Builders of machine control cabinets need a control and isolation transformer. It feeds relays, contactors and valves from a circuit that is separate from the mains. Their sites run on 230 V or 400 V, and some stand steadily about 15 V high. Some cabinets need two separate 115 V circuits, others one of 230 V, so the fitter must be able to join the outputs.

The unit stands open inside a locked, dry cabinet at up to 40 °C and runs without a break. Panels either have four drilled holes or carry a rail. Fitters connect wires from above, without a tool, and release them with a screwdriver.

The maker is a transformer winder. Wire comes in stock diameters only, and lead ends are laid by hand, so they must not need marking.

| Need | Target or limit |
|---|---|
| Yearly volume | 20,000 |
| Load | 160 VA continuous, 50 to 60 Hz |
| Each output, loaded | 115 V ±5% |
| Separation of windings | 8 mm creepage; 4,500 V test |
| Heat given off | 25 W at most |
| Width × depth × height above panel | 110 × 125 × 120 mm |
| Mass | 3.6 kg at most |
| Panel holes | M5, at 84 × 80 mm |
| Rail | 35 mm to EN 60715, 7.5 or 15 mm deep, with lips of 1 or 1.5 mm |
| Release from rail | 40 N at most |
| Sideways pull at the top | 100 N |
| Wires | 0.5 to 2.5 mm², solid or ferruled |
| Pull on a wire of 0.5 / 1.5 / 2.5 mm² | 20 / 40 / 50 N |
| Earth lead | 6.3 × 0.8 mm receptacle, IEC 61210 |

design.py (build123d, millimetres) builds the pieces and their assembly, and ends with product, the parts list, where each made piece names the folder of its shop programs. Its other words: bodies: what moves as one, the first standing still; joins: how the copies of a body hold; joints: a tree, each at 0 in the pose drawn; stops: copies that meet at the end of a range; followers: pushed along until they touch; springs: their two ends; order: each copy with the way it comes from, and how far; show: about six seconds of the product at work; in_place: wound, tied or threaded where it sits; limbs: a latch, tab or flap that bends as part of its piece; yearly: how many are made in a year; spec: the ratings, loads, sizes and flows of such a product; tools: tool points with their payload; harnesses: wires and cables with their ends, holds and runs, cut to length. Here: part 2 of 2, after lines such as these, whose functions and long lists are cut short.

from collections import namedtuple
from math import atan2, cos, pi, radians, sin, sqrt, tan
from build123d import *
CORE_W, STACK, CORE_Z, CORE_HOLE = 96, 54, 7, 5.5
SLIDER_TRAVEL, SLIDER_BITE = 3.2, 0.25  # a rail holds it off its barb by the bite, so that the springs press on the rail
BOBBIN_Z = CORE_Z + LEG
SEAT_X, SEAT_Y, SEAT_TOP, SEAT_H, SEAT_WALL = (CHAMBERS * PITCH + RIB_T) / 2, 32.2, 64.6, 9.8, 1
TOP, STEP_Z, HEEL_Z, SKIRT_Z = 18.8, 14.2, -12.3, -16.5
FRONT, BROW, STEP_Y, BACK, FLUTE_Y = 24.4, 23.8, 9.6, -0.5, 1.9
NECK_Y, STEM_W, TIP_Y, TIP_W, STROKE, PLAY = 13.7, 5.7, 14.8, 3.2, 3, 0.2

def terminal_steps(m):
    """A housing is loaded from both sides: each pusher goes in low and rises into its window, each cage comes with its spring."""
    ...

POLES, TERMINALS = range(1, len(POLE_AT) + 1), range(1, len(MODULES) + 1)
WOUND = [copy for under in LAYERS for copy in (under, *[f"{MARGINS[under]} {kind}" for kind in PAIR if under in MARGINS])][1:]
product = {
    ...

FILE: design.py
    "order": [
        {"put": ["Foot plate-1"]},
        {"put": ["E stack-1"], "from": [0, 0, 1], "travel": 20},
        {"group": "coil", "steps": [{"put": ["Bobbin-1"]}, *[{"put": [copy], "in_place": "wound"} for copy in WOUND]]},
        {"put": ["@coil"], "from": [0, 0, 1], "travel": 60},
        {"group": "yoke", "steps": [{"put": ["I stack-1"]}, {"put": ["Earth tab-1"], "from": [0, 0, 1], "travel": 10}]},
        {"put": ["@yoke"], "from": [0, 0, 1], "travel": 30},
        *[step for m in TERMINALS for step in ({"group": f"terminal {m}", "steps": terminal_steps(m)},
                                               {"put": [f"@terminal {m}"], "from": [0, 0, 1], "travel": 40})],
        {"group": "latch", "steps": [{"put": ["Slider-1"]}, {"put": ["Slider spring-1", "Slider spring-2"], "from": [0, 0, 1], "travel": 10}]},
        {"put": ["@latch"], "path": [[0, 20, 0], [0, 0, -15]]},
    ],
    "show": [
        {"move": {"latch": SLIDER_TRAVEL}, "seconds": 1}, {"move": {"latch": 0}, "seconds": 0.4},
        *[{"move": {f"push {n}": to for n in (2 * m - 1, 2 * m)}, "seconds": 0.6} for m in TERMINALS for to in (STROKE, 0)],
    ],
    "spec": {
        # input at the 400 V pole; 0.78 A at 230 V; output 2 x 115 V at 0.696 A
        "volts": 400, "amps": 0.45, "hz": 50, "watts": 160, "watts_lost": 19, "cooling": "AN", "ip": 0, "grams": 3200,
        "size": [CORE_W, 2 * (SEAT_Y + FRONT), BOBBIN_Z + SEAT_TOP + TOP],
        "mates": [["Foot plate-1", "DIN foot"], ["E stack-1", "EI core 96"], ["Bobbin-1", "EI bobbin 96"], ["Earth tab-1", "tab 6.3 x 0.8"]],
        "loads": [{"on": "Terminal housing-1", "newtons": 40, "way": [0, 0, 1]}, {"joint": "latch", "newtons": 40}],
        "swap": {"pull": [0, 0, 1], "grip": "I stack-1", "release": "latch", "live": False, "tools": True},  # tilted and unhooked first
    },
}
